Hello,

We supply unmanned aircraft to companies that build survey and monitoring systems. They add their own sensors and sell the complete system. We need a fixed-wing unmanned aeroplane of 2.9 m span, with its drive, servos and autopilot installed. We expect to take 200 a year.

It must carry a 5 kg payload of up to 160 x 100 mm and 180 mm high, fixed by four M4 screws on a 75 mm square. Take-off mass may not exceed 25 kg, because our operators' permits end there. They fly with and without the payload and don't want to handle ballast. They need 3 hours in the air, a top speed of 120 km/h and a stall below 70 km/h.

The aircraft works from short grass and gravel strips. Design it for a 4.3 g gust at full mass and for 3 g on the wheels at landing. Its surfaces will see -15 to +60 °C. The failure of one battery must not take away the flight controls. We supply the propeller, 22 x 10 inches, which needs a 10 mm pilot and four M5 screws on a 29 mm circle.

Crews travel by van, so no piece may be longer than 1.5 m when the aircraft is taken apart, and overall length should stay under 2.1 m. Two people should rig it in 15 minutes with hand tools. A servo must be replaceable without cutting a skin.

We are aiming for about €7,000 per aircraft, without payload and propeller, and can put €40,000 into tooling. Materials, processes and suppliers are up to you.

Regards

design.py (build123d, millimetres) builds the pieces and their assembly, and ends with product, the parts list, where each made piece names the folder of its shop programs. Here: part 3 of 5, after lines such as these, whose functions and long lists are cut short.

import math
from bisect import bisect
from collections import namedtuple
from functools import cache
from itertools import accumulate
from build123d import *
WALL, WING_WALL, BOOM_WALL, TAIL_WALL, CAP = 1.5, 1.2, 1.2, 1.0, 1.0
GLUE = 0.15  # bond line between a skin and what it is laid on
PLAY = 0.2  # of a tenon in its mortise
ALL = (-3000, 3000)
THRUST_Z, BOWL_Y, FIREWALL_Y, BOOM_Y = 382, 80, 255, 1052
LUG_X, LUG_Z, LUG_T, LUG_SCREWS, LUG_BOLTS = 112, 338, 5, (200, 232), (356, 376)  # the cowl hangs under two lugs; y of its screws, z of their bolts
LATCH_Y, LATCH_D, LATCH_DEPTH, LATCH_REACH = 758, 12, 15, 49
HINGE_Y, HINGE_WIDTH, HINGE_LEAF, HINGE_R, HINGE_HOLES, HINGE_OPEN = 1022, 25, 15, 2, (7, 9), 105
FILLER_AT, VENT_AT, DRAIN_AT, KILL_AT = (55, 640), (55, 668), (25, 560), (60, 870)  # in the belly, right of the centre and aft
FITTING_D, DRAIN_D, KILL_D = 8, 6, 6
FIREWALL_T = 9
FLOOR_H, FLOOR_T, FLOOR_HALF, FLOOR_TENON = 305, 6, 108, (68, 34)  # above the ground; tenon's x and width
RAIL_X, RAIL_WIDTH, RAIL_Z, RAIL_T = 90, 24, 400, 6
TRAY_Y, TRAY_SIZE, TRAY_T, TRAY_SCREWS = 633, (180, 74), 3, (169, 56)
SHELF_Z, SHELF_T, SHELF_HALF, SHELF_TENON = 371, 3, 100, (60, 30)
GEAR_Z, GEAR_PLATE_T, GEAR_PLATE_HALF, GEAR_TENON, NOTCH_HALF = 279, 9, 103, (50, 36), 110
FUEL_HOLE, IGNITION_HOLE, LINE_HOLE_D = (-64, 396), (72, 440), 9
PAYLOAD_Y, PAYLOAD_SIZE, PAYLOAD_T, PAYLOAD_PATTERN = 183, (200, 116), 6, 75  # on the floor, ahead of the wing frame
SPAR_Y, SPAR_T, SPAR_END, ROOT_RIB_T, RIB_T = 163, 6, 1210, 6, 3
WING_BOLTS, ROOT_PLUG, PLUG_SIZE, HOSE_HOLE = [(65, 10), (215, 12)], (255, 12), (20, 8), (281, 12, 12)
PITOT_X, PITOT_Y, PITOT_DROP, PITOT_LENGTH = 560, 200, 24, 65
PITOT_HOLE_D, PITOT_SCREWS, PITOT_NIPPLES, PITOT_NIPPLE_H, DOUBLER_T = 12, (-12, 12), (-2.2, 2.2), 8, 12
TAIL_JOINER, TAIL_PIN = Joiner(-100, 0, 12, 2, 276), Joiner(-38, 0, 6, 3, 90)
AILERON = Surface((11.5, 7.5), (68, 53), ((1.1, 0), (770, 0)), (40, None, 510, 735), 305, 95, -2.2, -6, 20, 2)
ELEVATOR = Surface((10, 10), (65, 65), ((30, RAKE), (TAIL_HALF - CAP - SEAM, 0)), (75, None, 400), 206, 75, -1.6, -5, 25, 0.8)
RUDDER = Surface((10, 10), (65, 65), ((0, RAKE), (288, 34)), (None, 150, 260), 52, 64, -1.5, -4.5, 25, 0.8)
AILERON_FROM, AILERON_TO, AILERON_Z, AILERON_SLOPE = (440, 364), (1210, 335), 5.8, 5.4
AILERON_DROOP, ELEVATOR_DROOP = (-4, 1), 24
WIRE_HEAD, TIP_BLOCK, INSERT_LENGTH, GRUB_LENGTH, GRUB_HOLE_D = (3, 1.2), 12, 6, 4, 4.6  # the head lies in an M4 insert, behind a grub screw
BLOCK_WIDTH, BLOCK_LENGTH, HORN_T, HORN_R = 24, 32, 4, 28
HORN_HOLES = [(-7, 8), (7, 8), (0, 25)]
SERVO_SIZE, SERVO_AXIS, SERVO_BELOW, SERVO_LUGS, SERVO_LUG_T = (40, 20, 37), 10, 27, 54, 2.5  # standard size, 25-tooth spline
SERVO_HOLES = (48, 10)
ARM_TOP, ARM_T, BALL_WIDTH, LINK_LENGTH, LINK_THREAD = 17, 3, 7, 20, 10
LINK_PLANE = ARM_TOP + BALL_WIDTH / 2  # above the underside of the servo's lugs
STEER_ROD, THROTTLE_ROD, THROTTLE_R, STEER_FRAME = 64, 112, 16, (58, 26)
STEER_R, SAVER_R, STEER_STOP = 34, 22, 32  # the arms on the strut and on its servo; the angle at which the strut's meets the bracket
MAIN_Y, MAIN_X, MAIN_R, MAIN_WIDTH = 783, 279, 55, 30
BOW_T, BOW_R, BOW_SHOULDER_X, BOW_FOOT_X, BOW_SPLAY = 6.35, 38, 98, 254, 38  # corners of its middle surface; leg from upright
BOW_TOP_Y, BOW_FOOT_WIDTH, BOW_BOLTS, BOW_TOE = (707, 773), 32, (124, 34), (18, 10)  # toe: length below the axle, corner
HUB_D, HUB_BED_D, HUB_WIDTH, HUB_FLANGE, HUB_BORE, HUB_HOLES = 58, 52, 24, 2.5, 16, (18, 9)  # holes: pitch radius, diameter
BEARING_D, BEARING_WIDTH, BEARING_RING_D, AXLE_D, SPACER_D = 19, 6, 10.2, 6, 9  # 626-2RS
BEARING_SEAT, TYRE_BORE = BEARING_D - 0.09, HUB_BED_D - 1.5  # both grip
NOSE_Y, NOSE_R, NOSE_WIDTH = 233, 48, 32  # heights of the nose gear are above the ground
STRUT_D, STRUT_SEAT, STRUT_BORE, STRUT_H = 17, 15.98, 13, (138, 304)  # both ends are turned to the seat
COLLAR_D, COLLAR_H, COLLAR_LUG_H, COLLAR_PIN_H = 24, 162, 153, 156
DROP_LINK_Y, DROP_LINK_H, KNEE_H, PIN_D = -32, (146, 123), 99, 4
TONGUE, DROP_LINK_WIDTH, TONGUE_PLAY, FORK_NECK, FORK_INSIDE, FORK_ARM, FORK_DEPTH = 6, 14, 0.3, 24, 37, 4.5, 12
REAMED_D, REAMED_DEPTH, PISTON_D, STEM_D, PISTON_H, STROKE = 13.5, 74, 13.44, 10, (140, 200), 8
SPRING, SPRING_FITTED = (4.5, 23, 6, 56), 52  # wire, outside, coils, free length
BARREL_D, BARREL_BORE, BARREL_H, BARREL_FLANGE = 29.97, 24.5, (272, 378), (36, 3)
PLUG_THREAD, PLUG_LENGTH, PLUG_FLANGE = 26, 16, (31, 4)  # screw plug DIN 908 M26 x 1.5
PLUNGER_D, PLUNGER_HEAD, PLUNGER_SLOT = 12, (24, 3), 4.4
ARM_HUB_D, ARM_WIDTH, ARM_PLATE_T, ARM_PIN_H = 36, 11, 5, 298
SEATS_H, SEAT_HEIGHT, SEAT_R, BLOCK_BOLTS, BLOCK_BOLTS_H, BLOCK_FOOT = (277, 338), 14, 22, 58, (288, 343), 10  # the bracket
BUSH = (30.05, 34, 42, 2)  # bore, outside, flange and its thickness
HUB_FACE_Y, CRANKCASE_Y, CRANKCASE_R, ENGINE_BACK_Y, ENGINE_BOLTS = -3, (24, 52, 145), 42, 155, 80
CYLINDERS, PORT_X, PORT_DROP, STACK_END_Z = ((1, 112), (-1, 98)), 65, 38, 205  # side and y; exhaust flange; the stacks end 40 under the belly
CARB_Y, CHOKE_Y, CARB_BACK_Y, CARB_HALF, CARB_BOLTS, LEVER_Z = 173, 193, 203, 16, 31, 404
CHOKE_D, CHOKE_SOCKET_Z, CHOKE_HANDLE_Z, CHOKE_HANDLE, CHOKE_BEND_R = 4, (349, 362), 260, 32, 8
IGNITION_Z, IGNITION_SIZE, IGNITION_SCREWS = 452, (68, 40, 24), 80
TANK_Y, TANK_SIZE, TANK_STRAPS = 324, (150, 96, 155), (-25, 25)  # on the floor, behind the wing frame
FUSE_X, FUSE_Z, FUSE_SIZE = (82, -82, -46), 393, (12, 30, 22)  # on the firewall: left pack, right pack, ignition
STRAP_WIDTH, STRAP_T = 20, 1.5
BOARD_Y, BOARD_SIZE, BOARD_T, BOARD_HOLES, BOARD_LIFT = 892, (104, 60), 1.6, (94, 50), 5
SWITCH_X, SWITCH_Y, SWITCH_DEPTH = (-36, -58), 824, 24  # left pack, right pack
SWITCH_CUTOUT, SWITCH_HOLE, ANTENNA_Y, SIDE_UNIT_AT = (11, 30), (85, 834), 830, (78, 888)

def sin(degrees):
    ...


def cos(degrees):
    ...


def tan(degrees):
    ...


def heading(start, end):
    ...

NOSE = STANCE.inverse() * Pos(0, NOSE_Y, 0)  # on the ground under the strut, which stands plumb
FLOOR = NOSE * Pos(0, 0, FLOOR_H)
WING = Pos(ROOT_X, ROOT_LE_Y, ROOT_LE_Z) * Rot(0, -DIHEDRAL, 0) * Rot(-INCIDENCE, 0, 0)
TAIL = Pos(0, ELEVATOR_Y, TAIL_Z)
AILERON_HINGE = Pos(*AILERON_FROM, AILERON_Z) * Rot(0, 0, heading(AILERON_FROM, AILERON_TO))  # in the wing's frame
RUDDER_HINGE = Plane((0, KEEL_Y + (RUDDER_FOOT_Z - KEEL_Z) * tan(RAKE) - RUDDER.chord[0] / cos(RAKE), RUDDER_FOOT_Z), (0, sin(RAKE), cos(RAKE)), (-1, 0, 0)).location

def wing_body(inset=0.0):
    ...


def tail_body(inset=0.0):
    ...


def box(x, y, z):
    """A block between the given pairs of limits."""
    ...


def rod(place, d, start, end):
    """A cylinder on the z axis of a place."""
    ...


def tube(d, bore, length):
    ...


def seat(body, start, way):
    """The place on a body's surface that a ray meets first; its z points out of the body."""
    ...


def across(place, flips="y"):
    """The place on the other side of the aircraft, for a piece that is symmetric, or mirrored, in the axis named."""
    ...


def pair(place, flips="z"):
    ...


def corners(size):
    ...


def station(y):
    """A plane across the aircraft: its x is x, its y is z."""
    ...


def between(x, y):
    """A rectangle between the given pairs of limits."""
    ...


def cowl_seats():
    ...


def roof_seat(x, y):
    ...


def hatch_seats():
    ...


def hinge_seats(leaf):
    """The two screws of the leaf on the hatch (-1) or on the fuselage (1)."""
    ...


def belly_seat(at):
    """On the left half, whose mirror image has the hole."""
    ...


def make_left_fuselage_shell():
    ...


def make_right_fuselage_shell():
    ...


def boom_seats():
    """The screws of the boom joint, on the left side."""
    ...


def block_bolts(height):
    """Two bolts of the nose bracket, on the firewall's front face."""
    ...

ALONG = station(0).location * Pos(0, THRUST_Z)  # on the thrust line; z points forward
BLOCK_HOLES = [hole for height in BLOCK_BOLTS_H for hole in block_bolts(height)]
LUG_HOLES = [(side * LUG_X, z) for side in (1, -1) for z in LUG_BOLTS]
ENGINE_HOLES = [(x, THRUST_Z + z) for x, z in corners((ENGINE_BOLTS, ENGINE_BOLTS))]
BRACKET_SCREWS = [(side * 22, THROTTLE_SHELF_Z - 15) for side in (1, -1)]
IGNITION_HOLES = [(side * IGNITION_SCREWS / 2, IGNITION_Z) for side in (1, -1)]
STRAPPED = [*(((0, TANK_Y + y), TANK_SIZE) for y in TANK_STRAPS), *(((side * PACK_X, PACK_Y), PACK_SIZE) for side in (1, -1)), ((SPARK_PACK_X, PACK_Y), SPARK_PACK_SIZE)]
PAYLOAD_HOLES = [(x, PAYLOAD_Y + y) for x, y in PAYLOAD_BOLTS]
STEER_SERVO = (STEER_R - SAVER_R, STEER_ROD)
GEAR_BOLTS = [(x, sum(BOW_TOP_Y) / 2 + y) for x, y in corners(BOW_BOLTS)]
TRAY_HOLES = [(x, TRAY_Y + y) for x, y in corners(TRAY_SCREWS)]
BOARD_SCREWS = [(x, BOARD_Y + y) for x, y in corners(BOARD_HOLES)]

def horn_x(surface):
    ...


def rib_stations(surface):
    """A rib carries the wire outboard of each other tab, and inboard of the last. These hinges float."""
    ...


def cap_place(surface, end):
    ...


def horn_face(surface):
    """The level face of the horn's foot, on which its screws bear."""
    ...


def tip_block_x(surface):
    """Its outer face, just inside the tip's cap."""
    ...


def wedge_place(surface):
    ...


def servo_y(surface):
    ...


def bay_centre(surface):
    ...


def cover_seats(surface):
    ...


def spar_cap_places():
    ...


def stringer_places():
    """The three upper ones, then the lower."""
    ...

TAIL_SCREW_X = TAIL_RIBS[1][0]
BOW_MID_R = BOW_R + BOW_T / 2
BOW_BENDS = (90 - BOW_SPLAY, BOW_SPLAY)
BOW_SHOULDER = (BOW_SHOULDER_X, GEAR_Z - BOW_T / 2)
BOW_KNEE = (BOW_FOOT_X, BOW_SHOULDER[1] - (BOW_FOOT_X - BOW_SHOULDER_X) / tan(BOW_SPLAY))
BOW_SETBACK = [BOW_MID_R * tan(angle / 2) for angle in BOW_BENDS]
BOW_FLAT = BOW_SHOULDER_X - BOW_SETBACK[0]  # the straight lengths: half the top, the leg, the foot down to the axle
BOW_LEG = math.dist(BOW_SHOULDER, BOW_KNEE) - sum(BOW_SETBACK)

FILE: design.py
BOW_FOOT = BOW_KNEE[1] - BOW_SETBACK[1] - MAIN_R
BOW_FOOT_Y = (MAIN_Y - BOW_FOOT_WIDTH / 2, MAIN_Y + BOW_FOOT_WIDTH / 2)


def bow_bend(centre, start, angle, widths):
    """A bend of the bow; it begins where its radius stands start degrees from upright."""
    section = Plane((centre[0], 0, centre[1]), (sin(start), 0, cos(start)), (-cos(start), 0, sin(start))) * between((BOW_R, BOW_R + BOW_T), widths)
    return Solid.revolve(section, angle, Axis((centre[0], 0, centre[1]), (0, 1, 0)))


def make_main_gear_bow():
    down = Vector(sin(BOW_SPLAY), 0, -cos(BOW_SPLAY))
    leg = Plane(Vector(BOW_SHOULDER[0], 0, BOW_SHOULDER[1]) + down * BOW_SETBACK[0], down, (cos(BOW_SPLAY), 0, sin(BOW_SPLAY)))
    with BuildPart() as bow:
        add(box((0, BOW_FLAT), BOW_TOP_Y, (GEAR_Z - BOW_T, GEAR_Z)))
        add(bow_bend((BOW_FLAT, BOW_SHOULDER[1] - BOW_MID_R), 0, BOW_BENDS[0], BOW_TOP_Y))
        with BuildSketch(leg):
            Polygon((0, BOW_TOP_Y[0]), (BOW_LEG, BOW_FOOT_Y[0]), (BOW_LEG, BOW_FOOT_Y[1]), (0, BOW_TOP_Y[1]), align=None)
        extrude(amount=BOW_T / 2, both=True)
        add(bow_bend((BOW_FOOT_X - BOW_MID_R, MAIN_R + BOW_FOOT), BOW_BENDS[0], BOW_BENDS[1], BOW_FOOT_Y))
        with BuildSketch(Plane.YZ.offset(BOW_FOOT_X)):
            add(between(BOW_FOOT_Y, (MAIN_R - BOW_TOE[0], MAIN_R + BOW_FOOT)))
            fillet(vertices().group_by(Axis.Y)[0], BOW_TOE[1])
            with Locations((MAIN_Y, MAIN_R)):
                Circle(AXLE_D / 2 + 0.1, mode=Mode.SUBTRACT)
        extrude(amount=BOW_T / 2, both=True)
        mirror(about=Plane.YZ)
        add([rod(Pos(at), 6.6, GEAR_Z - 10, GEAR_Z) for at in GEAR_BOLTS], mode=Mode.SUBTRACT)
    return bow.part


def hub():
    """A rim with two flanges, and a seat for a bearing in each face."""
    half, seat_floor = HUB_WIDTH / 2, HUB_WIDTH / 2 - BEARING_WIDTH
    with BuildPart() as wheel:
        with BuildSketch(Plane.XZ):
            Polygon((HUB_BORE / 2, 0), (HUB_BED_D / 2, 0), (HUB_BED_D / 2, half - HUB_FLANGE), (HUB_D / 2, half - HUB_FLANGE), (HUB_D / 2, half - 0.5), (HUB_D / 2 - 0.5, half),
                    (BEARING_SEAT / 2 + 0.4, half), (BEARING_SEAT / 2, half - 0.4), (BEARING_SEAT / 2, seat_floor), (HUB_BORE / 2, seat_floor), align=None)
            mirror(about=Plane.XZ)
        revolve(axis=Axis.Z)
    return wheel.part


def make_main_hub():
    with BuildPart() as wheel:
        add(hub())
        with PolarLocations(HUB_HOLES[0], 6):
            Hole(HUB_HOLES[1] / 2)
    return wheel.part


HUB_DISH, HUB_DISH_D = 2, 12


def make_nose_hub():
    with BuildPart() as wheel:
        add(hub())
        for face in (Plane.XY.offset(HUB_WIDTH / 2), Plane.XY.offset(-HUB_WIDTH / 2 + HUB_DISH)):
            with BuildSketch(face):
                with PolarLocations(HUB_HOLES[0], 5):
                    Circle(HUB_DISH_D / 2)
            extrude(amount=-HUB_DISH, mode=Mode.SUBTRACT)
    return wheel.part


def tyre(radius, width, grooves, blocks=0):
    with BuildPart() as rubber:
        with BuildSketch(Plane.XZ):
            with Locations(((radius + HUB_D / 2) / 2, 0)):
                Rectangle(radius - HUB_D / 2, width)
            fillet(vertices().group_by(Axis.X)[-1], 0.42 * width)
            fillet(vertices().group_by(Axis.X)[0], (width - HUB_WIDTH) / 2 + 1)
            add(between((TYRE_BORE / 2, HUB_D / 2), (HUB_FLANGE - HUB_WIDTH / 2, HUB_WIDTH / 2 - HUB_FLANGE)))
            for z, sunk in grooves:
                add(between((radius - sunk, radius + 1), (z - 0.6, z + 0.6)), mode=Mode.SUBTRACT)
        revolve(axis=Axis.Z)
        if blocks:
            add([Rot(0, 0, 360 * k / blocks) * box((radius - 3.4, radius), (-0.6, 0.6), (side * 5.5, side * width)) for k in range(blocks) for side in (1, -1)], mode=Mode.SUBTRACT)
    return rubber.part


def make_main_tyre():
    return tyre(MAIN_R, MAIN_WIDTH, [(-4, 1.2), (4, 1.2)])


def make_nose_tyre():
    return tyre(NOSE_R, NOSE_WIDTH, [(-8.5, 2.4), (-3, 1.4), (3, 1.4), (8.5, 2.4)], blocks=28)


MAIN_SPACER = MAIN_X - HUB_WIDTH / 2 - BOW_FOOT_X - BOW_T / 2
NOSE_SPACER = (FORK_INSIDE - HUB_WIDTH) / 2
HUB_SPACER = HUB_WIDTH - 2 * BEARING_WIDTH


def make_hub_spacer():  # between the bearings' inner rings
    return tube(SPACER_D, AXLE_D + 0.2, HUB_SPACER)


def make_main_spacer():
    return tube(SPACER_D, AXLE_D + 0.2, MAIN_SPACER)


def make_nose_spacer():
    return tube(SPACER_D, AXLE_D + 0.2, NOSE_SPACER)


# ================================================================ nose gear: a trailing fork on a sprung piston, tied to the strut by a drop link
def cross_hole(y, z, d):
    return rod(Plane.YZ.location * Pos(y, z), d, -40, 40)


def arm_pin_hole(z, d):
    return rod(station(0).location * Pos(0, z), d, -20, 20)


PIN_TIGHT, PIN_FREE, COLLAR_BORE, HUB_SEAT = PIN_D - 0.02, PIN_D + 0.1, 16.03, 30.03
SPRING_H = BARREL_H[1] - PLUG_LENGTH - SPRING_FITTED
STRUT_END = 0.5  # chamfer


def make_strut():
    """Collar and barrel go onto its turned ends, up to the shoulders."""
    seat_r, (foot, top) = STRUT_SEAT / 2, STRUT_H
    with BuildPart() as strut:
        with BuildSketch(Plane.XZ):
            Polygon((STRUT_BORE / 2, foot), (seat_r - STRUT_END, foot), (seat_r, foot + STRUT_END), (seat_r, COLLAR_H), (STRUT_D / 2, COLLAR_H + STRUT_END),
                    (STRUT_D / 2, BARREL_H[0] - STRUT_END), (seat_r, BARREL_H[0]), (seat_r, top - STRUT_END), (seat_r - STRUT_END, top), (STRUT_BORE / 2, top), align=None)
        revolve(axis=Axis.Z)
        add(rod(Pos(0, 0, foot), REAMED_D, 0, REAMED_DEPTH), mode=Mode.SUBTRACT)
        add([cross_hole(0, COLLAR_PIN_H, PIN_D), arm_pin_hole(ARM_PIN_H, PIN_D)], mode=Mode.SUBTRACT)
    return strut.part


PISTON_FOOT, PISTON_FLATS = KNEE_H - 5.5, KNEE_H + 19


def make_piston():
    with BuildPart() as piston:
        with BuildSketch(Plane.XZ):
            Polygon((0, PISTON_FOOT), (STEM_D / 2 - 1.5, PISTON_FOOT), (STEM_D / 2, PISTON_FOOT + 1.5), (STEM_D / 2, PISTON_H[0] - 1), (PISTON_D / 2, PISTON_H[0] + 1),
                    (PISTON_D / 2, PISTON_H[1] - 0.5), (PISTON_D / 2 - 0.5, PISTON_H[1]), (0, PISTON_H[1]), align=None)
        revolve(axis=Axis.Z)
        add([box((side * TONGUE / 2, side * 9), (-9, 9), (0, PISTON_FLATS)) for side in (1, -1)], mode=Mode.SUBTRACT)
        add(cross_hole(0, KNEE_H, PIN_FREE), mode=Mode.SUBTRACT)
        with BuildSketch(Plane.YZ):  # the collar's pin runs in this slot and ends the stroke both ways
            with Locations((0, COLLAR_PIN_H - STROKE / 2)):
                SlotCenterToCenter(STROKE, PIN_D + 0.2, rotation=90)
        extrude(amount=10, both=True, mode=Mode.SUBTRACT)
    return piston.part


BARREL_FLOOR_H, BARREL_TAPPED = SPRING_H - PLUNGER_HEAD[1] - 0.5, PLUG_LENGTH + 3


def make_barrel():  # holds the spring, and is the journal on which the leg steers
    (foot, top), (flange_d, flange_t), r, socket = BARREL_H, BARREL_FLANGE, BARREL_D / 2, COLLAR_BORE / 2
    with BuildPart() as barrel:
        with BuildSketch(Plane.XZ):
            Polygon((socket + 0.3, foot), (flange_d / 2, foot), (flange_d / 2, foot + flange_t), (r, foot + flange_t), (r, top - 0.6), (r - 0.6, top),
                    (PLUG_THREAD / 2, top), (PLUG_THREAD / 2, top - BARREL_TAPPED), (BARREL_BORE / 2, top - BARREL_TAPPED), (BARREL_BORE / 2, BARREL_FLOOR_H),
                    (socket, BARREL_FLOOR_H - (BARREL_BORE / 2 - socket) * tan(31)), (socket, foot + 0.3), align=None)
        revolve(axis=Axis.Z)
        add(arm_pin_hole(ARM_PIN_H, PIN_D), mode=Mode.SUBTRACT)
    return barrel.part


def make_screw_plug():
    with BuildPart() as plug:
        add([rod(Location(), PLUG_THREAD, -PLUG_LENGTH, 0), rod(Location(), PLUG_FLANGE[0], 0, PLUG_FLANGE[1])])
        with BuildSketch(Plane.XY.offset(PLUG_FLANGE[1])):
            RegularPolygon(6, 6, major_radius=False)
        extrude(amount=-8, mode=Mode.SUBTRACT)
    return plug.part


def make_plunger():  # carries the piston's push up to the spring; the steering arm's pin passes through its slot
    foot, r, (head_d, head_t) = PISTON_H[1], PLUNGER_D / 2, PLUNGER_HEAD
    with BuildPart() as plunger:
        with BuildSketch(Plane.XZ):
            Polygon((0, foot), (r - 0.5, foot), (r, foot + 0.5), (r, SPRING_H - head_t), (head_d / 2, SPRING_H - head_t), (head_d / 2, SPRING_H), (0, SPRING_H), align=None)
        revolve(axis=Axis.Z)
        with BuildSketch(Plane.XZ):
            with Locations((0, ARM_PIN_H - STROKE / 2)):
                SlotCenterToCenter(STROKE + 1, PLUNGER_SLOT, rotation=90)
        extrude(amount=10, both=True, mode=Mode.SUBTRACT)
    return plunger.part


def make_nose_spring():
    wire, outside = SPRING[:2]
    with BuildPart() as coil:
        Cylinder(outside / 2, SPRING_FITTED, align=(Align.CENTER, Align.CENTER, Align.MIN))
        Hole(outside / 2 - wire)
    return coil.part


def collar_layers():
    """Outline and height of the lug and of the ring above it."""
    with BuildSketch() as lug:
        Circle(COLLAR_D / 2)
        add(between((-COLLAR_D / 2, COLLAR_D / 2), (DROP_LINK_Y - 6, 0)))
        fillet([v for v in lug.vertices() if v.Y < DROP_LINK_Y], 2)
        with Locations((0, DROP_LINK_Y - 1)):
            RectangleRounded(DROP_LINK_WIDTH + TONGUE_PLAY, 26, 5, mode=Mode.SUBTRACT)
    with BuildSketch() as ring:
        Circle(COLLAR_D / 2)
    return [(lug.sketch, STRUT_H[0], COLLAR_LUG_H), (ring.sketch, COLLAR_LUG_H, COLLAR_H)]


def layered(layers, holes):
    with BuildPart() as piece:
        for sketch, low, high in layers:
            extrude(Plane.XY.offset(low) * sketch, amount=high - low)
        add(holes, mode=Mode.SUBTRACT)
    return piece.part


def make_strut_collar():
    return layered(collar_layers(), [rod(Location(), COLLAR_BORE, 0, 400), cross_hole(0, COLLAR_PIN_H, PIN_TIGHT), cross_hole(DROP_LINK_Y, DROP_LINK_H[0], PIN_TIGHT)])


ARM_TOP_H = FLOOR_H + ARM_TOP
ARM_HEIGHT = ARM_TOP_H - SEATS_H[0] - SEAT_HEIGHT - PLAY


def steering_arm_layers():
    """As it is milled, upside down. One arm takes the pushrod; each meets the bracket at full lock."""
    with BuildSketch() as arm:
        Circle(ARM_HUB_D / 2)
        SlotCenterToCenter(2 * STEER_R, ARM_WIDTH)
        fillet([v for v in arm.vertices() if 1 < abs(v.X) < ARM_HUB_D / 2 and abs(v.Y) > 1], 5)
    with BuildSketch() as ring:
        Circle(ARM_HUB_D / 2)
    return [(arm.sketch, 0, ARM_PLATE_T), (ring.sketch, ARM_PLATE_T, ARM_HEIGHT)]


def make_steering_arm():
    return layered(steering_arm_layers(), [rod(Location(), HUB_SEAT, 0, ARM_HEIGHT), rod(Pos(STEER_R, 0), 3, 0, ARM_PLATE_T), arm_pin_hole(ARM_TOP_H - ARM_PIN_H, PIN_TIGHT)])


def drop_link_layers():
    with BuildSketch() as link:
        with Locations(((DROP_LINK_H[0] - DROP_LINK_H[1]) / 2, 0)):
            SlotCenterToCenter(DROP_LINK_H[0] - DROP_LINK_H[1], 11)
    return [(link.sketch, -DROP_LINK_WIDTH / 2, DROP_LINK_WIDTH / 2)]


def make_drop_link():
    return layered(drop_link_layers(), [rod(Pos(x, 0), PIN_FREE, -9, 9) for x in (0, DROP_LINK_H[0] - DROP_LINK_H[1])])


FORK_SLOPE = heading((DROP_LINK_Y, DROP_LINK_H[1]), (0, KNEE_H))
FORK_KNEE = math.dist((DROP_LINK_Y, DROP_LINK_H[1]), (0, KNEE_H))
FORK_AXLE = FORK_KNEE + (NOSE_R - KNEE_H) / sin(FORK_SLOPE)
FORK = Pos(0, DROP_LINK_Y, DROP_LINK_H[1]) * Rot(FORK_SLOPE, 0, 0)  # on the strut's frame; y runs down the fork


def fork_layers():
    crotch, outside = FORK_AXLE - NOSE_R - 4, FORK_INSIDE / 2 + FORK_ARM
    with BuildSketch() as fork:
        Polygon((0, -6), (FORK_NECK / 2, -6), (FORK_NECK / 2, crotch - 17), (outside, crotch - 1), (outside, FORK_AXLE + 9), (0, FORK_AXLE + 9), align=None)
        mirror(about=Plane.YZ)
        fillet([v for v in fork.vertices() if 0 < v.Y < crotch and v.X], 14)
        with Locations((0, crotch + 50)):
            RectangleRounded(FORK_INSIDE, 100, 13, mode=Mode.SUBTRACT)
        with Locations((0, FORK_KNEE / 2 - 5)):
            SlotOverall(FORK_KNEE + 42, TONGUE + TONGUE_PLAY, rotation=90, mode=Mode.SUBTRACT)
        RectangleRounded(DROP_LINK_WIDTH + TONGUE_PLAY, 24, 3, mode=Mode.SUBTRACT)
    return [(fork.sketch, -FORK_DEPTH / 2, FORK_DEPTH / 2)]


def make_fork():
    return layered(fork_layers(), [cross_hole(0, 0, PIN_TIGHT), cross_hole(FORK_KNEE, 0, PIN_TIGHT), cross_hole(FORK_AXLE, 0, AXLE_D + 0.2)])

def make_nose_bracket():
    """Both seats in one piece; the bushes are bonded in on the barrel, which lines them up. Its two posts are the steering's stops."""
    wall = NOSE.inverse() * station(FIREWALL_Y).location  # its z points forward
    heights, stop_y = (SEATS_H[0], SEATS_H[1] + SEAT_HEIGHT), (ARM_WIDTH / 2 + SEAT_R * sin(STEER_STOP)) / cos(STEER_STOP)
    with BuildPart() as bracket:
        for height in SEATS_H:
            with BuildSketch(Plane.XY.offset(height)):
                Circle(SEAT_R)
                add(between((-SEAT_R, SEAT_R), (0, 50)))
                Circle(BUSH[1] / 2 + GLUE, mode=Mode.SUBTRACT)
            extrude(amount=SEAT_HEIGHT)
        add([box((side * (SEAT_R - 7), side * SEAT_R), (stop_y, 50), heights) for side in (1, -1)])
        for (x, z), _ in map(block_bolts, BLOCK_BOLTS_H):
            add(wall * box((-x - 8, x + 8), (z - 8, z + 8), (-1, BLOCK_FOOT)))
        add(wall * box(ALL, ALL, (-50, 0)), mode=Mode.SUBTRACT)
        add([rod(wall * Pos(at), 5.5, -1, BLOCK_FOOT) for at in BLOCK_HOLES], mode=Mode.SUBTRACT)
    return bracket.part


def make_strut_bush():  # its flange stands on z = 0
    bore, outside, flange_d, flange_t = BUSH
    with BuildPart() as bush:
        add([rod(Location(), outside, -SEAT_HEIGHT, 0), rod(Location(), flange_d, 0, flange_t)])
        Hole(bore / 2)
        chamfer(bush.edges().group_by(Axis.Z)[-1].sort_by(SortBy.RADIUS)[0], 0.8)
    return bush.part


# ================================================================ engine
STANDOFF_LENGTH, STANDOFF_D, STANDOFF_BORE, STANDOFF_FOOT = FIREWALL_Y - ENGINE_BACK_Y, 13, 6.6, (20, 6)
MUFFLER_BOLTS, HEAD_X, ROCKER_X, PLUG_CAP = 36, 106, 124, (92, 16, 430)  # plug cap: x, diameter, top


def make_engine_standoff():
    with BuildPart() as standoff:
        with BuildSketch(Plane.XZ):
            Polygon((STANDOFF_BORE / 2, 0), (STANDOFF_FOOT[0] / 2, 0), (STANDOFF_FOOT[0] / 2, STANDOFF_FOOT[1] - 3), (STANDOFF_D / 2, STANDOFF_FOOT[1] + 1),
                    (STANDOFF_D / 2, STANDOFF_LENGTH), (STANDOFF_BORE / 2, STANDOFF_LENGTH), align=None)
        revolve(axis=Axis.Z)
    return standoff.part


def port(side, y):
    """An exhaust flange; its z points down."""
    return Pos(side * PORT_X, y, THRUST_Z - PORT_DROP) * Rot(0, 180, 0)


def make_engine():
    """Two finned cylinders with pushrod tubes and rocker covers; the plugs stand upright, under the top cowl."""
    nose, case, back = CRANKCASE_Y
    with BuildPart() as engine:
        with BuildSketch(Plane.XY.offset(THRUST_Z)):
            Polygon((0, nose), (22, nose), (22, case - 10), (CRANKCASE_R, case), (CRANKCASE_R, back), (0, back), align=None)
        revolve(axis=Axis((0, 0, THRUST_Z), (0, 1, 0)))
        with BuildSketch(station(ENGINE_BACK_Y)):
            with Locations((0, THRUST_Z)):
                RectangleRounded(ENGINE_BOLTS + 16, ENGINE_BOLTS + 16, 8)
        extrude(amount=ENGINE_BACK_Y - back)
        for side, y in CYLINDERS:
            bore = Plane((0, y, THRUST_Z), (0, 1, 0), (side, 0, 0))
            add([rod(bore.location, 54, 20, HEAD_X), *(rod(bore.location, 64, 50 + 6 * k, 52 + 6 * k) for k in range(9))])
            add([rod(bore.location * Pos(-37, 9 * k), 7, 30, HEAD_X) for k in (1, -1)])
            with BuildSketch(bore.offset(HEAD_X)):
                with Locations((-12, 0)):
                    RectangleRounded(62, 42, 12)
            extrude(amount=ROCKER_X - HEAD_X)
            add(rod(Pos(side * PLUG_CAP[0], y), PLUG_CAP[1], THRUST_Z, PLUG_CAP[2]))
            add(port(side, y) * box((-side * 30, side * 12), (-MUFFLER_BOLTS / 2 - 6, MUFFLER_BOLTS / 2 + 6), (-30, 0)))
            add([rod(port(side, y) * Pos(0, k * MUFFLER_BOLTS / 2), 5, -12, 0) for k in (1, -1)] + [rod(port(side, y), 18, -14, 0)], mode=Mode.SUBTRACT)
        add([rod(station(ENGINE_BACK_Y).location * Pos(at), 6.6, 0, ENGINE_BACK_Y - back) for at in ENGINE_HOLES], mode=Mode.SUBTRACT)
        add([rod(ALONG * Pos(k * CARB_BOLTS / 2, 0), 5, -ENGINE_BACK_Y, 15 - ENGINE_BACK_Y) for k in (1, -1)], mode=Mode.SUBTRACT)
        add([rod(ALONG, 15.1, -case, 0), rod(ALONG, 16, -ENGINE_BACK_Y, 25 - ENGINE_BACK_Y)], mode=Mode.SUBTRACT)
    return engine.part


def make_crankshaft():
    """With the propeller hub: a 10 mm pilot and four M5 on a 29 circle."""
    with BuildPart() as crank:
        add([rod(ALONG, 15, 0.2 - CRANKCASE_Y[1], -10), rod(ALONG, 34, 0.2 - CRANKCASE_Y[0], -8), rod(ALONG, 42, -10, -HUB_FACE_Y), rod(ALONG, 10, 0, 8 - HUB_FACE_Y)])
        add([rod(ALONG * Rot(0, 0, 45 + 90 * k) * Pos(14.5, 0), 5, -9, 9) for k in range(4)], mode=Mode.SUBTRACT)
    return crank.part


MUFFLER_PIPE_Y, MUFFLER_DEPTH, STACK_LENGTH = 62, 31, THRUST_Z - PORT_DROP - STACK_END_Z


def make_muffler():
    with BuildPart() as can:
        with BuildSketch(Plane.XZ.offset(-MUFFLER_PIPE_Y - 14)):
            with Locations((0, MUFFLER_DEPTH / 2)):
                RectangleRounded(32, MUFFLER_DEPTH, 9)
        extrude(amount=MUFFLER_PIPE_Y + 40)
        add(rod(Pos(0, MUFFLER_PIPE_Y), 18, 20, STACK_LENGTH))
        add([rod(Pos(0, MUFFLER_PIPE_Y), 16, 10, STACK_LENGTH), rod(Location(), 18, 0, 22), rod(Plane.XZ.location * Pos(0, MUFFLER_DEPTH / 2), 20, -MUFFLER_PIPE_Y - 8, 8)], mode=Mode.SUBTRACT)
        add([rod(Pos(0, k * MUFFLER_BOLTS / 2), 5.4, 0, 50) for k in (1, -1)], mode=Mode.SUBTRACT)
    return can.part


CARB_FOOT_Z, FUEL_NIPPLE = THRUST_Z - CARB_HALF, (-29, CARB_Y + 8, THRUST_Z + 10)


def make_carburettor():
    """The two pegs underneath end the choke's turn."""
    with BuildPart() as carb:
        add(box((-21, 21), (ENGINE_BACK_Y, CARB_BACK_Y), (CARB_FOOT_Z, THRUST_Z + CARB_HALF)))
        add([rod(Pos(0, CARB_Y - 4), 22, CARB_FOOT_Z - 4, THRUST_Z), rod(Plane.YZ.location * Pos(FUEL_NIPPLE[1:]), 4, FUEL_NIPPLE[0], 0)])
        add([rod(Pos(x, CHOKE_Y + y), 3, CARB_FOOT_Z - 3, THRUST_Z) for x, y in ((8, 3), (-3, -8))])
        add([rod(ALONG * Pos(k * CARB_BOLTS / 2, 0), 5.4, -300, 0) for k in (1, -1)] + [rod(ALONG, 16, -300, 0)], mode=Mode.SUBTRACT)
        add([rod(Pos(0, CARB_Y), 4.1, THRUST_Z - 12, THRUST_Z + CARB_HALF), rod(Pos(0, CHOKE_Y), 4.1, CARB_FOOT_Z, THRUST_Z + 12)], mode=Mode.SUBTRACT)
    return carb.part


CHOKE_SCREW = Plane.YZ.location * Pos(CHOKE_Y, sum(CHOKE_SOCKET_Z) / 2 - 1) * Rot(180, 0, 0)  # its z points to the right


def make_choke_spindle():
    """Spindle and butterfly, open, with a socket for the rod and a finger for the pegs."""
    with BuildPart() as choke:
        add([rod(Pos(0, CHOKE_Y), 4, CHOKE_SOCKET_Z[1], THRUST_Z + 11.9), rod(Pos(0, CHOKE_Y, THRUST_Z) * Rot(0, 90, 0), 15.6, -0.4, 0.4)])
        add([rod(Pos(0, CHOKE_Y), 11, CHOKE_SOCKET_Z[0], CARB_FOOT_Z - 0.1), box((0, 10), (CHOKE_Y - 1.5, CHOKE_Y + 1.5), (CARB_FOOT_Z - 3, CARB_FOOT_Z - 0.1))])
        add([rod(Pos(0, CHOKE_Y), CHOKE_D + 0.05, *CHOKE_SOCKET_Z), rod(CHOKE_SCREW, 3, 0, 6)], mode=Mode.SUBTRACT)
    return choke.part


def make_choke_rod():
    """It hangs in the cowl's outlet, where a finger turns it."""
    with BuildPart() as handle:
        with BuildLine(Plane.XZ):
            FilletPolyline((0, CHOKE_SOCKET_Z[1]), (0, CHOKE_HANDLE_Z), (CHOKE_HANDLE, CHOKE_HANDLE_Z), radius=CHOKE_BEND_R)
        with BuildSketch(Plane.XY.offset(CHOKE_SOCKET_Z[1])):
            Circle(CHOKE_D / 2)
        sweep()
    return handle.part


def make_throttle_lever():
    """Spindle, butterfly and lever, half open."""
    with BuildPart() as throttle:
        add(rod(Pos(0, CARB_Y), 4, THRUST_Z - 11.9, LEVER_Z))
        add(rod(Pos(0, CARB_Y, THRUST_Z) * Rot(90, 0, 45), 15.6, -0.4, 0.4))
        with BuildSketch(Plane.XY.offset(LEVER_Z)):
            with Locations((THROTTLE_R / 2, CARB_Y)):
                SlotCenterToCenter(THROTTLE_R, 9)
            with Locations((THROTTLE_R, CARB_Y)):
                Circle(1.5, mode=Mode.SUBTRACT)
        extrude(amount=-ARM_T)
    return throttle.part


def make_ignition_unit():
    with BuildPart() as unit:
        with BuildSketch():
            RectangleRounded(*IGNITION_SIZE[:2], 3)
        extrude(amount=IGNITION_SIZE[2])
        with BuildSketch():
            SlotCenterToCenter(IGNITION_SCREWS, 10)
            with Locations((IGNITION_SCREWS / 2, 0), (-IGNITION_SCREWS / 2, 0)):
                Circle(1.6, mode=Mode.SUBTRACT)
        extrude(amount=2)
    return unit.part


# ================================================================ servos and linkage
def make_servo():
    """The output's axis is z; the lugs' underside lies at z = 0."""
    middle = SERVO_SIZE[0] / 2 - SERVO_AXIS
    with BuildPart() as servo:
        with BuildSketch(Plane.XY.offset(-SERVO_BELOW)):
            with Locations((middle, 0)):
                RectangleRounded(*SERVO_SIZE[:2], 1.5)
        extrude(amount=SERVO_SIZE[2])
        with BuildSketch():
            with Locations((middle, 0)):
                RectangleRounded(SERVO_LUGS, SERVO_SIZE[1] - 2, 1.5)
                with Locations(corners(SERVO_HOLES)):
                    Circle(1.6, mode=Mode.SUBTRACT)
        extrude(amount=SERVO_LUG_T)
        add(rod(Location(), 13, 0, 11.8))
        add(rod(Location(), 6, 4, 20), mode=Mode.SUBTRACT)
    return servo.part


def make_servo_arm():
    """The output shaft with its aluminium arm, tapped M3 at two radii."""
    with BuildPart() as arm:
        with BuildSketch(Plane.XY.offset(ARM_TOP)):
            Polygon((0, -5.5), (HORN_R, -3.6), (HORN_R, 3.6), (0, 5.5), align=None)
            Circle(5.5)
            with Locations((HORN_R, 0)):
                Circle(3.6)
            with Locations((HORN_R, 0), (THROTTLE_R, 0)):
                Circle(1.5, mode=Mode.SUBTRACT)
        extrude(amount=-ARM_T)
        add([rod(Location(), 5.9, 4.1, ARM_TOP), rod(Location(), 10, 11.9, ARM_TOP), rod(Location(), 5.5, ARM_TOP, ARM_TOP + 0.4)])
    return arm.part


def make_saver_arm():
    """The steering servo's output shaft, with a spring-loaded cam between it and the arm."""
    with BuildPart() as arm:
        with BuildSketch(Plane.XY.offset(ARM_TOP)):
            Polygon((0, -7), (SAVER_R, -3.6), (SAVER_R, 3.6), (0, 7), align=None)
            with Locations((SAVER_R, 0)):
                Circle(3.6)
                Circle(1.5, mode=Mode.SUBTRACT)
        extrude(amount=-ARM_T)
        add([rod(Location(), 5.9, 4.1, ARM_TOP), rod(Location(), 16, 11.9, ARM_TOP + 4)])
    return arm.part


def make_ball_link():
    with BuildPart() as link:
        Cylinder(4.75, 4.5)
        with BuildSketch(Plane.XY):
            Polygon((3.6, 0), (3.6, 2), (8, 3), (LINK_LENGTH, 3), (LINK_LENGTH, 1.5), (7.5, 1.5), (7.5, 0), align=None)
        revolve(axis=Axis.X)
        Sphere(3.05, mode=Mode.SUBTRACT)
        Hole(2.5)
    return link.part


def make_link_ball():
    with BuildPart() as ball:
        Sphere(3)
        Cylinder(2.3, BALL_WIDTH)
        Hole(1.55)
    return ball.part


def pushrod(length):
    return rod(Location(), 3, 2 * (LINK_LENGTH - LINK_THREAD) - length, 0)


# ================================================================ equipment
def block(size, corner):
    """A bought unit that stands on z = 0."""
    with BuildPart() as unit:
        with BuildSketch():
            RectangleRounded(*size[:2], corner)
        extrude(amount=size[2])
        fillet(unit.edges().group_by(Axis.Z)[-1], min(corner, size[2]) / 2)
    return unit.part


STOPPER = Pos(0, 0, TANK_SIZE[2])
TANK_NIPPLES, NIPPLE_LENGTH = [(0, 5), (8, 5), (-8, 5)], 9  # feed, vent, fill


def make_fuel_tank():
    with BuildPart() as tank:
        Box(*TANK_SIZE, align=(Align.CENTER, Align.CENTER, Align.MIN))
        fillet(tank.edges(), 14)
        with BuildPart(mode=Mode.SUBTRACT) as room:
            with Locations((0, 0, TANK_SIZE[2] / 2)):
                Box(*(size - 4 for size in TANK_SIZE))
            fillet(room.edges(), 12)
        add([rod(STOPPER, 28, -1, 3)] + [rod(STOPPER * Pos(at), 4, 0, NIPPLE_LENGTH) for at in TANK_NIPPLES])
        add([rod(STOPPER * Pos(at), 3, -5, NIPPLE_LENGTH) for at in TANK_NIPPLES], mode=Mode.SUBTRACT)
    return tank.part


FITTING_THREAD, FITTING_LENGTH = 9, 18


def belly_fitting(*outside):
    """A bulkhead fitting with a hose nipple inside; z points out of the skin."""
    with BuildPart() as fitting:
        add([*outside, rod(Location(), FITTING_D, -FITTING_THREAD, 0), rod(Location(), 4, -FITTING_LENGTH, 0)])
        Hole(1.5)
    return fitting.part


def make_filler_valve():
    return belly_fitting(rod(Location(), 14, 0, 4))


def make_tank_vent():
    return belly_fitting(rod(Location(), 12, 0, 2), rod(Location(), 5, 0, 12))


KILL_DEPTH, KILL_TAGS = 17, (-4.5, 4.5)


def make_ignition_switch():
    """Its shoulder lies on z = 0, against the skin's inside."""
    with BuildPart() as switch:
        add([box((-4, 4), (-6.5, 6.5), (5 - KILL_DEPTH, 0)), rod(Location(), KILL_D, 0, 7), rod(Location(), 3, 0, 16)])
        add([box((-1, 1), (y - 0.4, y + 0.4), (-KILL_DEPTH, 0)) for y in KILL_TAGS])
    return switch.part


def make_grommet():
    with BuildPart() as grommet:
        add([rod(Location(), LINE_HOLE_D, 0, FIREWALL_T), rod(Location(), LINE_HOLE_D + 1.2, FIREWALL_T, FIREWALL_T + 1.5), rod(Location(), LINE_HOLE_D + 4, -1.5, 0)])
        Hole(2.7)
    return grommet.part


def strap(size, corner):
    """A hook-and-loop strap round a unit and through the floor."""
    with BuildPart() as loop:
        with BuildSketch(Plane.XZ):
            for grow, mode in ((STRAP_T, Mode.ADD), (0, Mode.SUBTRACT)):
                with BuildSketch(mode=mode) as ring:
                    add(between((-size[0] / 2 - grow, size[0] / 2 + grow), (-FLOOR_T - grow, size[2] + grow)))
                    fillet(ring.vertices().group_by(Axis.Y)[-1], corner + grow)
        extrude(amount=STRAP_WIDTH / 2, both=True)
    return loop.part


def make_power_board():
    """Joins the two packs through diodes, and passes supply and pulses to the seven servos."""
    with BuildPart() as board:
        with BuildSketch():
            RectangleRounded(*BOARD_SIZE, 3)
            with Locations(corners(BOARD_HOLES)):
                Circle(1.6, mode=Mode.SUBTRACT)
        extrude(amount=BOARD_T)
    return board.part


def make_switch():
    x, y = (size / 2 for size in SWITCH_CUTOUT)
    with BuildPart() as switch:
        add([box((-x, x), (-y, y), (8 - SWITCH_DEPTH, 0)), box((-x - 1.5, x + 1.5), (-y - 1, y + 1), (0, 2))])
        add([box((-3.15, 3.15), (side * 4.6, side * 5.4), (-SWITCH_DEPTH, 0)) for side in (1, -1)])
        with BuildSketch(Plane.YZ):
            Polygon((2 - y, 2), (y - 2, 2), (y - 2, 6), (2 - y, 2.2), align=None)
        extrude(amount=x - 1, both=True)
        with BuildSketch(Plane.YZ):  # the wings that snap under the shelf
            Polygon((y, -SHELF_T - 0.1), (y, -SHELF_T - 6), (y + 0.6, -SHELF_T - 0.1), align=None)
            mirror(about=Plane.YZ)
        extrude(amount=3, both=True)
    return switch.part


def make_root_plug():
    return box((-PLUG_SIZE[0] / 2, PLUG_SIZE[0] / 2), (-PLUG_SIZE[1] / 2, PLUG_SIZE[1] / 2), (-ROOT_RIB_T / 2, ROOT_RIB_T / 2 + 6))


def make_pitot_tube():
    """It hangs on a flange at z = 0. The front nipple gives total pressure, the rear one static."""
    probe, (total, static) = Pos(0, 0, -PITOT_DROP) * Rot(90, 0, 0), PITOT_NIPPLES
    with BuildPart() as pitot:
        with BuildSketch():
            SlotOverall(2 * PITOT_SCREWS[1] + 12, 18)
            with Locations([(x, 0) for x in PITOT_SCREWS]):
                Circle(1.6, mode=Mode.SUBTRACT)
        extrude(amount=-1.5)
        with BuildSketch():
            SlotOverall(10, 5, rotation=90)
        extrude(amount=-PITOT_DROP)
        add([rod(probe, 6.4, -6, PITOT_LENGTH - 20), rod(probe, 4, 0, PITOT_LENGTH), *(rod(Pos(0, y), 2.4, 0, PITOT_NIPPLE_H) for y in PITOT_NIPPLES)])
        add([rod(Pos(0, y), 1.4, -PITOT_DROP - 0.5, PITOT_NIPPLE_H) for y in PITOT_NIPPLES], mode=Mode.SUBTRACT)
        add([rod(probe, 1.6, -total - 1, PITOT_LENGTH), rod(Plane.YZ.location * Pos(static, -PITOT_DROP), 0.8, -4, 4)], mode=Mode.SUBTRACT)
    return pitot.part


def hinge_leaf(side):
    """A leaf of the rear hatch's hinge; the one on the fuselage (1) carries the pin, the other a tail that stops it."""
    knuckle = Plane.YZ.location * Pos(0, HINGE_R + 0.05)
    spans = [(-HINGE_WIDTH / 2, -4.1), (4.1, HINGE_WIDTH / 2)] if side > 0 else [(-4, 4)]
    with BuildPart() as leaf:
        add(box((-HINGE_WIDTH / 2, HINGE_WIDTH / 2), (side * (HINGE_R + 0.2), side * HINGE_LEAF), (0.05, 1.05)))
        for span in spans:
            add([rod(knuckle, 2 * HINGE_R, *span), box(span, (0, side * 3), (0.05, 1.05))])
        if side > 0:
            add(rod(knuckle, 2, -5, 5))
        else:
            add(knuckle * Rot(0, 0, HINGE_OPEN) * box((1, 6), (-1, 0.5), (-4, 4)))
            add(rod(knuckle, 2.08, -9, 9), mode=Mode.SUBTRACT)
        add([rod(Pos(k * HINGE_HOLES[0], side * HINGE_HOLES[1]), 2.7, -1, 2) for k in (1, -1)], mode=Mode.SUBTRACT)
    return leaf.part


def make_latch_body():
    """A flush quarter-turn latch; its two pegs end the cam's turn."""
    with BuildPart() as body:
        with BuildSketch(Plane.XY.offset(-WALL - 0.29)):
            RectangleRounded(16, 28, 4)
        extrude(amount=-3)
        add(rod(Location(), LATCH_D, 2.1 - LATCH_DEPTH, 0.1))
        add([rod(Pos(at), 3, -LATCH_DEPTH, -4) for at in ((6.5, 6), (-6, -6.5))])
        Hole(4.05)
    return body.part


def make_latch_cam():
    with BuildPart() as cam:
        add(rod(Location(), 8, -LATCH_DEPTH, 0.1))
        with BuildSketch(Plane.XY.offset(-LATCH_DEPTH)):
            with Locations((0, LATCH_REACH / 2 - 2.5)):
                SlotOverall(LATCH_REACH + 5, 10, rotation=90)
        extrude(amount=2)
        with BuildSketch(Plane.XY.offset(0.1)):
            RegularPolygon(2, 6, major_radius=False)
        extrude(amount=-4, mode=Mode.SUBTRACT)
    return cam.part


# ================================================================ standard parts
def screw(d, length, head, height, dome=0.0, socket=0.0):
    with BuildPart() as bolt:
        Cylinder(head / 2, height, align=(Align.CENTER, Align.CENTER, Align.MIN))
        fillet(bolt.edges().sort_by(Axis.Z)[-1], dome or 0.1 * d)
        Cylinder(d / 2, length, align=(Align.CENTER, Align.CENTER, Align.MAX))
        with BuildSketch(Plane.XY.offset(height)):
            if socket:
                RegularPolygon(socket / 2, 6, major_radius=False)
            else:
                Rectangle(0.5 * head, 0.12 * head)
                Rectangle(0.12 * head, 0.5 * head)
        extrude(amount=-0.55 * height, mode=Mode.SUBTRACT)
    return bolt.part


def cap_screw(d, length):  # ISO 4762
    head, key = {3: (5.5, 2.5), 4: (7, 3), 5: (8.5, 4), 6: (10, 5), 8: (13, 6)}[d]
    return screw(d, length, head, d, socket=key)


def button_screw(d, length):  # ISO 7380
    head, key = {3: (5.7, 2), 4: (7.6, 2.5), 6: (10.5, 4)}[d]
    return screw(d, length, head, 0.55 * d, 0.42 * d, key)


def tapping_screw(d, length):
    head, height = {2.2: (4.2, 1.8), 2.9: (5.5, 2.4)}[d]
    return screw(d, length, head, height, 0.45 * height)


def grub_screw(d, length):  # ISO 4026
    with BuildPart() as grub:
        Cylinder(d / 2, length, align=(Align.CENTER, Align.CENTER, Align.MAX))
        with BuildSketch():
            RegularPolygon(d / 4, 6, major_radius=False)
        extrude(amount=-1.5, mode=Mode.SUBTRACT)
    return grub.part


def thumb_screw(d, length):  # DIN 464
    with BuildPart() as bolt:
        add([rod(Location(), d, -length, 0), rod(Location(), 2 * d, 0, 10), rod(Location(), 4 * d, 10, 15)])
        chamfer(bolt.edges().sort_by(Axis.Z)[-1], 0.5)
    return bolt.part


def dome_nut(d, flats, height, overall):  # DIN 1587
    dome = 0.95 * flats / 2
    with BuildPart() as cap:
        with BuildSketch():
            RegularPolygon(flats / 2, 6, major_radius=False)
        extrude(amount=height)
        add(rod(Location(), 2 * dome, height, overall))
        fillet(cap.edges().sort_by(Axis.Z)[-1], dome - 0.25)
        add(rod(Location(), d, 0, 1.2 * d), mode=Mode.SUBTRACT)
    return cap.part


def nut(d, flats, height, collar=0.0):
    with BuildPart() as hexagon:
        with BuildSketch():
            RegularPolygon(flats / 2, 6, major_radius=False)
        extrude(amount=height)
        if collar:
            add(rod(Location(), 0.94 * flats, height, height + collar))
        Hole(d / 2)
    return hexagon.part


def ring(d, bore, start, end):
    with BuildPart() as washer:
        add(rod(Location(), d, start, end))
        Hole(bore / 2)
    return washer.part


def tee_nut(d, barrel, flange, length):
    with BuildPart() as tee:
        add([rod(Location(), flange, 0, 1.2), rod(Location(), barrel, -length, 0)])
        Hole(d / 2)
    return tee.part


# ================================================================ where the moving parts stand
# A channel is one servo with its pushrod. Its plane lies on the driven hinge, through the pushrod, with z along the hinge.
Channel = namedtuple("Channel", "name plane servo case arm radii left")  # radii: of the servo's arm, and of what it drives
Flap = namedtuple("Flap", "name surface hinge slope droop left")
FLAPS = [
    Flap("left aileron", AILERON, WING * AILERON_HINGE, AILERON_SLOPE, AILERON_DROOP[0], True),
    Flap("right aileron", AILERON, WING * AILERON_HINGE, AILERON_SLOPE, AILERON_DROOP[1], False),
    Flap("left elevator", ELEVATOR, TAIL, 0, ELEVATOR_DROOP, True),
    Flap("right elevator", ELEVATOR, TAIL, 0, ELEVATOR_DROOP, False),
    Flap("rudder", RUDDER, RUDDER_HINGE, 0, 0, True),
]
AILERONS, ELEVATORS, RUDDERS = FLAPS[:2], FLAPS[2:4], FLAPS[4:]
CHANNELS = [
    *(Channel(f.name, f.hinge * Plane.YZ.offset(f.surface.link).location, (servo_y(f.surface), f.surface.servo_z), 180, -90 - f.slope - f.droop, (HORN_R, HORN_R), f.left) for f in FLAPS),
    Channel("steering", FLOOR * Pos(0, 0, LINK_PLANE), STEER_SERVO, 90, 0, (SAVER_R, STEER_R), True),
    Channel("throttle", Pos(0, CARB_Y, LEVER_Z + BALL_WIDTH / 2), (0, THROTTLE_ROD), 90, 0, (THROTTLE_R, THROTTLE_R), True),
]
UPRIGHT, FLIP = Plane.YZ.location, Rot(180, 0, 0)


def sided(owner, place, flips="y"):
    return place if owner.left else across(place, flips)


def fixed(flap, place, flips="y"):
    """A place given in the frame of a surface's hinge."""
    return sided(flap, flap.hinge * place, flips)


def swung(flap, place=Location(), flips="z"):
    """A place on the surface itself."""
    return fixed(flap, Rot(-flap.slope - flap.droop, 0, 0) * place, flips)


def on_horn(flap, place, flips="y"):
    return swung(flap, Pos(horn_x(flap.surface), 0) * place, flips)


def on_servo(channel, place=Location(), arm=False):
    """A place on the servo's case, or on its arm."""
    return sided(channel, channel.plane * Pos(*channel.servo, -LINK_PLANE) * Rot(0, 0, channel.arm if arm else channel.case) * place)


def on_link(channel, end, place=Location()):
    """At the pushrod's ball on the servo (0) or on what it drives (1); x runs along the rod."""
    balls = [(x + r * cos(channel.arm), y + r * sin(channel.arm)) for (x, y), r in zip((channel.servo, (0, 0)), channel.radii)]
    return sided(channel, channel.plane * Pos(balls[end]) * Rot(0, 0, heading(*balls) + 180 * end) * place)


def on_wall(at, y, facing=1):
    """On a face across the aircraft; z points forward (1) or aft (-1)."""
    return station(y).location * Pos(at) * (Location() if facing > 0 else FLIP)


def on_rib(x, at=(0, 0), facing=1):
    """On a wing station; z points outboard (1) or inboard (-1)."""
    return WING * Plane.YZ.offset(x).location * Pos(at) * (Location() if facing > 0 else FLIP)


def lift(places, z):
    return [place * Pos(0, 0, z) for place in places]


def both(places, flips="y"):
    """All on the left, then all on the right."""
    return [*places, *(across(place, flips) for place in places)]


def at(piece, places):
    return [place * piece for place in places]


if __name__ == "__main__":
    firewall_back = FIREWALL_Y + FIREWALL_T
    tail_axis = lambda joiner: TAIL * UPRIGHT * Pos(joiner.y, 0)
    wheels = [*pair(Pos(MAIN_X, MAIN_Y, MAIN_R) * UPRIGHT, "y"), NOSE * FORK * Pos(0, FORK_AXLE) * UPRIGHT]  # z points outboard
    bearings = [wheel * Pos(0, 0, z) for wheel in wheels for z in (HUB_WIDTH / 2 - BEARING_WIDTH, -HUB_WIDTH / 2)]
    fork_outside = FORK_INSIDE / 2 + FORK_ARM
    nose_axle = wheels[2] * FLIP
    axles = [*lift(wheels[:2], HUB_WIDTH / 2), wheels[2] * Pos(0, 0, fork_outside + 1.6)]
    axle_nuts = [*lift([wheel * FLIP for wheel in wheels[:2]], MAIN_X - BOW_FOOT_X + BOW_T / 2), nose_axle * Pos(0, 0, fork_outside + 1.6)]
    pins = lift([NOSE * UPRIGHT * Pos(at_) for at_ in ((DROP_LINK_Y, DROP_LINK_H[0]), (DROP_LINK_Y, DROP_LINK_H[1]), (0, KNEE_H), (0, COLLAR_PIN_H))], -FORK_NECK / 2)
    arm_pin = NOSE * on_wall((0, ARM_PIN_H), 0) * Pos(0, 0, -ARM_HUB_D / 2)
    bushes = [NOSE * Pos(0, 0, SEATS_H[0]) * FLIP, NOSE * Pos(0, 0, SEATS_H[1] + SEAT_HEIGHT)]
    block_screws = [on_wall(hole, FIREWALL_Y - BLOCK_FOOT - 1) for hole in BLOCK_HOLES + LUG_HOLES]
    block_nuts = [on_wall(hole, firewall_back, -1) for hole in BLOCK_HOLES + LUG_HOLES]
    gear_screws = [Pos(*hole, GEAR_Z - BOW_T - 1.6) * FLIP for hole in GEAR_BOLTS]
    gear_nuts = [Pos(*hole, GEAR_Z + GEAR_PLATE_T) for hole in GEAR_BOLTS]
    wing_screws = both([on_rib(-ROOT_RIB_T, hole, -1) for hole in WING_BOLTS])
    wing_nuts = both([on_rib(ROOT_RIB_T, hole) for hole in WING_BOLTS])
    root_plugs = both([on_rib(side * ROOT_RIB_T / 2, ROOT_PLUG, side) for side in (1, -1)])
    engine_screws = [on_wall(hole, CRANKCASE_Y[2]) for hole in ENGINE_HOLES]
    engine_nuts = [on_wall(hole, firewall_back, -1) for hole in ENGINE_HOLES]
    payload_screws = [FLOOR * Pos(*hole, PAYLOAD_T) for hole in PAYLOAD_HOLES]
    payload_nuts = [FLOOR * Pos(*hole, -FLOOR_T) * FLIP for hole in PAYLOAD_HOLES]
    filler, vent, kill = (across(belly_seat(where)) for where in (FILLER_AT, VENT_AT, KILL_AT))
    fitting_nuts = [place * FLIP for place in lift([filler, vent], -WALL - 0.1)]
    kill_switch = kill * Pos(0, 0, -WALL - 0.06)
    carb_screws = [on_wall((k * CARB_BOLTS / 2, THRUST_Z), CARB_BACK_Y, -1) for k in (1, -1)]
    muffler_screws = [port(*cylinder) * Pos(0, k * MUFFLER_BOLTS / 2, MUFFLER_DEPTH) for cylinder in CYLINDERS for k in (1, -1)]
    cowl_screws = lift(both(cowl_seats()), 0.02)
    foot_inserts = both([Pos(LUG_X, y, LUG_Z) for y in LUG_SCREWS])
    foot_screws = lift(foot_inserts, LUG_T + 0.8)
    boom_screws = lift(both(boom_seats()), 0.02)
    hatch_screws = lift(hatch_seats(), 0.02)
    hatch_nuts = [place * FLIP for place in lift(hatch_seats(), -2 * WALL - 2 * GLUE - 0.05)]
    hinge, latch = roof_seat(0, HINGE_Y), roof_seat(0, LATCH_Y)
    hinge_screws = lift(hinge_seats(-1) + hinge_seats(1), 1.05)
    hinge_nuts = [place * FLIP for place in lift(hinge_seats(-1), -WALL - 0.55) + lift(hinge_seats(1), -2 * WALL - GLUE - 0.55)]
    tail_screws = pair(TAIL * Pos(0, 0, -0.02) * seat(tail_body(), (TAIL_SCREW_X, TAIL_JOINER.y, -50), (0, 0, 1)), "y")
    tail_screws = [Pos(place.position) * FLIP for place in tail_screws]
    servo_screws = [on_servo(c, Pos(SERVO_SIZE[0] / 2 - SERVO_AXIS + x, y, SERVO_LUG_T)) for c in CHANNELS for x, y in corners(SERVO_HOLES)]
    cover_screws = [fixed(f, bay_centre(f.surface) * place) for f in FLAPS for place in cover_seats(f.surface)]
    horn_screws = [on_horn(f, Pos(*hole, horn_face(f.surface)) * FLIP) for f in FLAPS for hole in HORN_HOLES]
    links = [on_link(c, end) for c in CHANNELS for end in (0, 1)]
    rods = [on_link(c, 1, Pos(LINK_LENGTH - LINK_THREAD, 0) * Rot(0, -90, 0)) for c in CHANNELS]
    arm_screws = lift([on_link(c, 0) for c in CHANNELS] + [on_link(c, 1) for c in CHANNELS[5:]], BALL_WIDTH / 2)
    horn_bolts = lift([on_link(c, 1) for c in CHANNELS[:5]], BALL_WIDTH / 2)
    horn_nuts = [place * FLIP for place in lift(horn_bolts, -BALL_WIDTH - HORN_T)]
    wall_screws = [on_wall(hole, firewall_back + 3, -1) for hole in BRACKET_SCREWS] + [on_wall(hole, FIREWALL_Y - 2) for hole in IGNITION_HOLES]
    tray_top, shelf_top = RAIL_Z + RAIL_T + TRAY_T, SHELF_Z + SHELF_T
    tray_screws = [Pos(*hole, tray_top) for hole in TRAY_HOLES]
    board_screws = [Pos(*hole, shelf_top + BOARD_LIFT + BOARD_T) for hole in BOARD_SCREWS]
    straps = [FLOOR * Pos(where) for where, _ in STRAPPED]
    fuses = [on_wall((x, FUSE_Z), firewall_back, -1) for x in FUSE_X]
    pitot = across(WING * Pos(0, 0, -0.1) * seat(wing_body(), (PITOT_X, PITOT_Y, -50), (0, 0, 1)) * Rot(0, 180, 0), "x")
    pitot_screws = [pitot * Pos(x, 0, -1.5) * FLIP for x in PITOT_SCREWS]
    spar_caps, stringers = both([WING * place for place in spar_cap_places()]), [pair(WING * place, "y") for place in stringer_places()]
    tip_blocks = [swung(f, Pos(tip_block_x(f.surface), 0)) for f in FLAPS]
    wire_inserts = [swung(f, Plane.YZ.offset(tip_block_x(f.surface)).location, "y") for f in FLAPS]
    wire_heads = lift(wire_inserts, -INSERT_LENGTH)
    wedges = [swung(f, wedge_place(f.surface)) for f in FLAPS]
    ribs_of = lambda flaps, k: [swung(f, Plane.YZ.offset(rib_stations(f.surface)[k]).location) for f in flaps]
    caps_of = lambda flaps, end: [swung(f, cap_place(f.surface, end)) for f in flaps]
    bay_of = lambda f: fixed(f, bay_centre(f.surface), "x")

    assembly = Compound(children=[
        Location() * make_left_fuselage_shell(),  # Left fuselage shell-1
        Location() * make_right_fuselage_shell(),  # Right fuselage shell-1
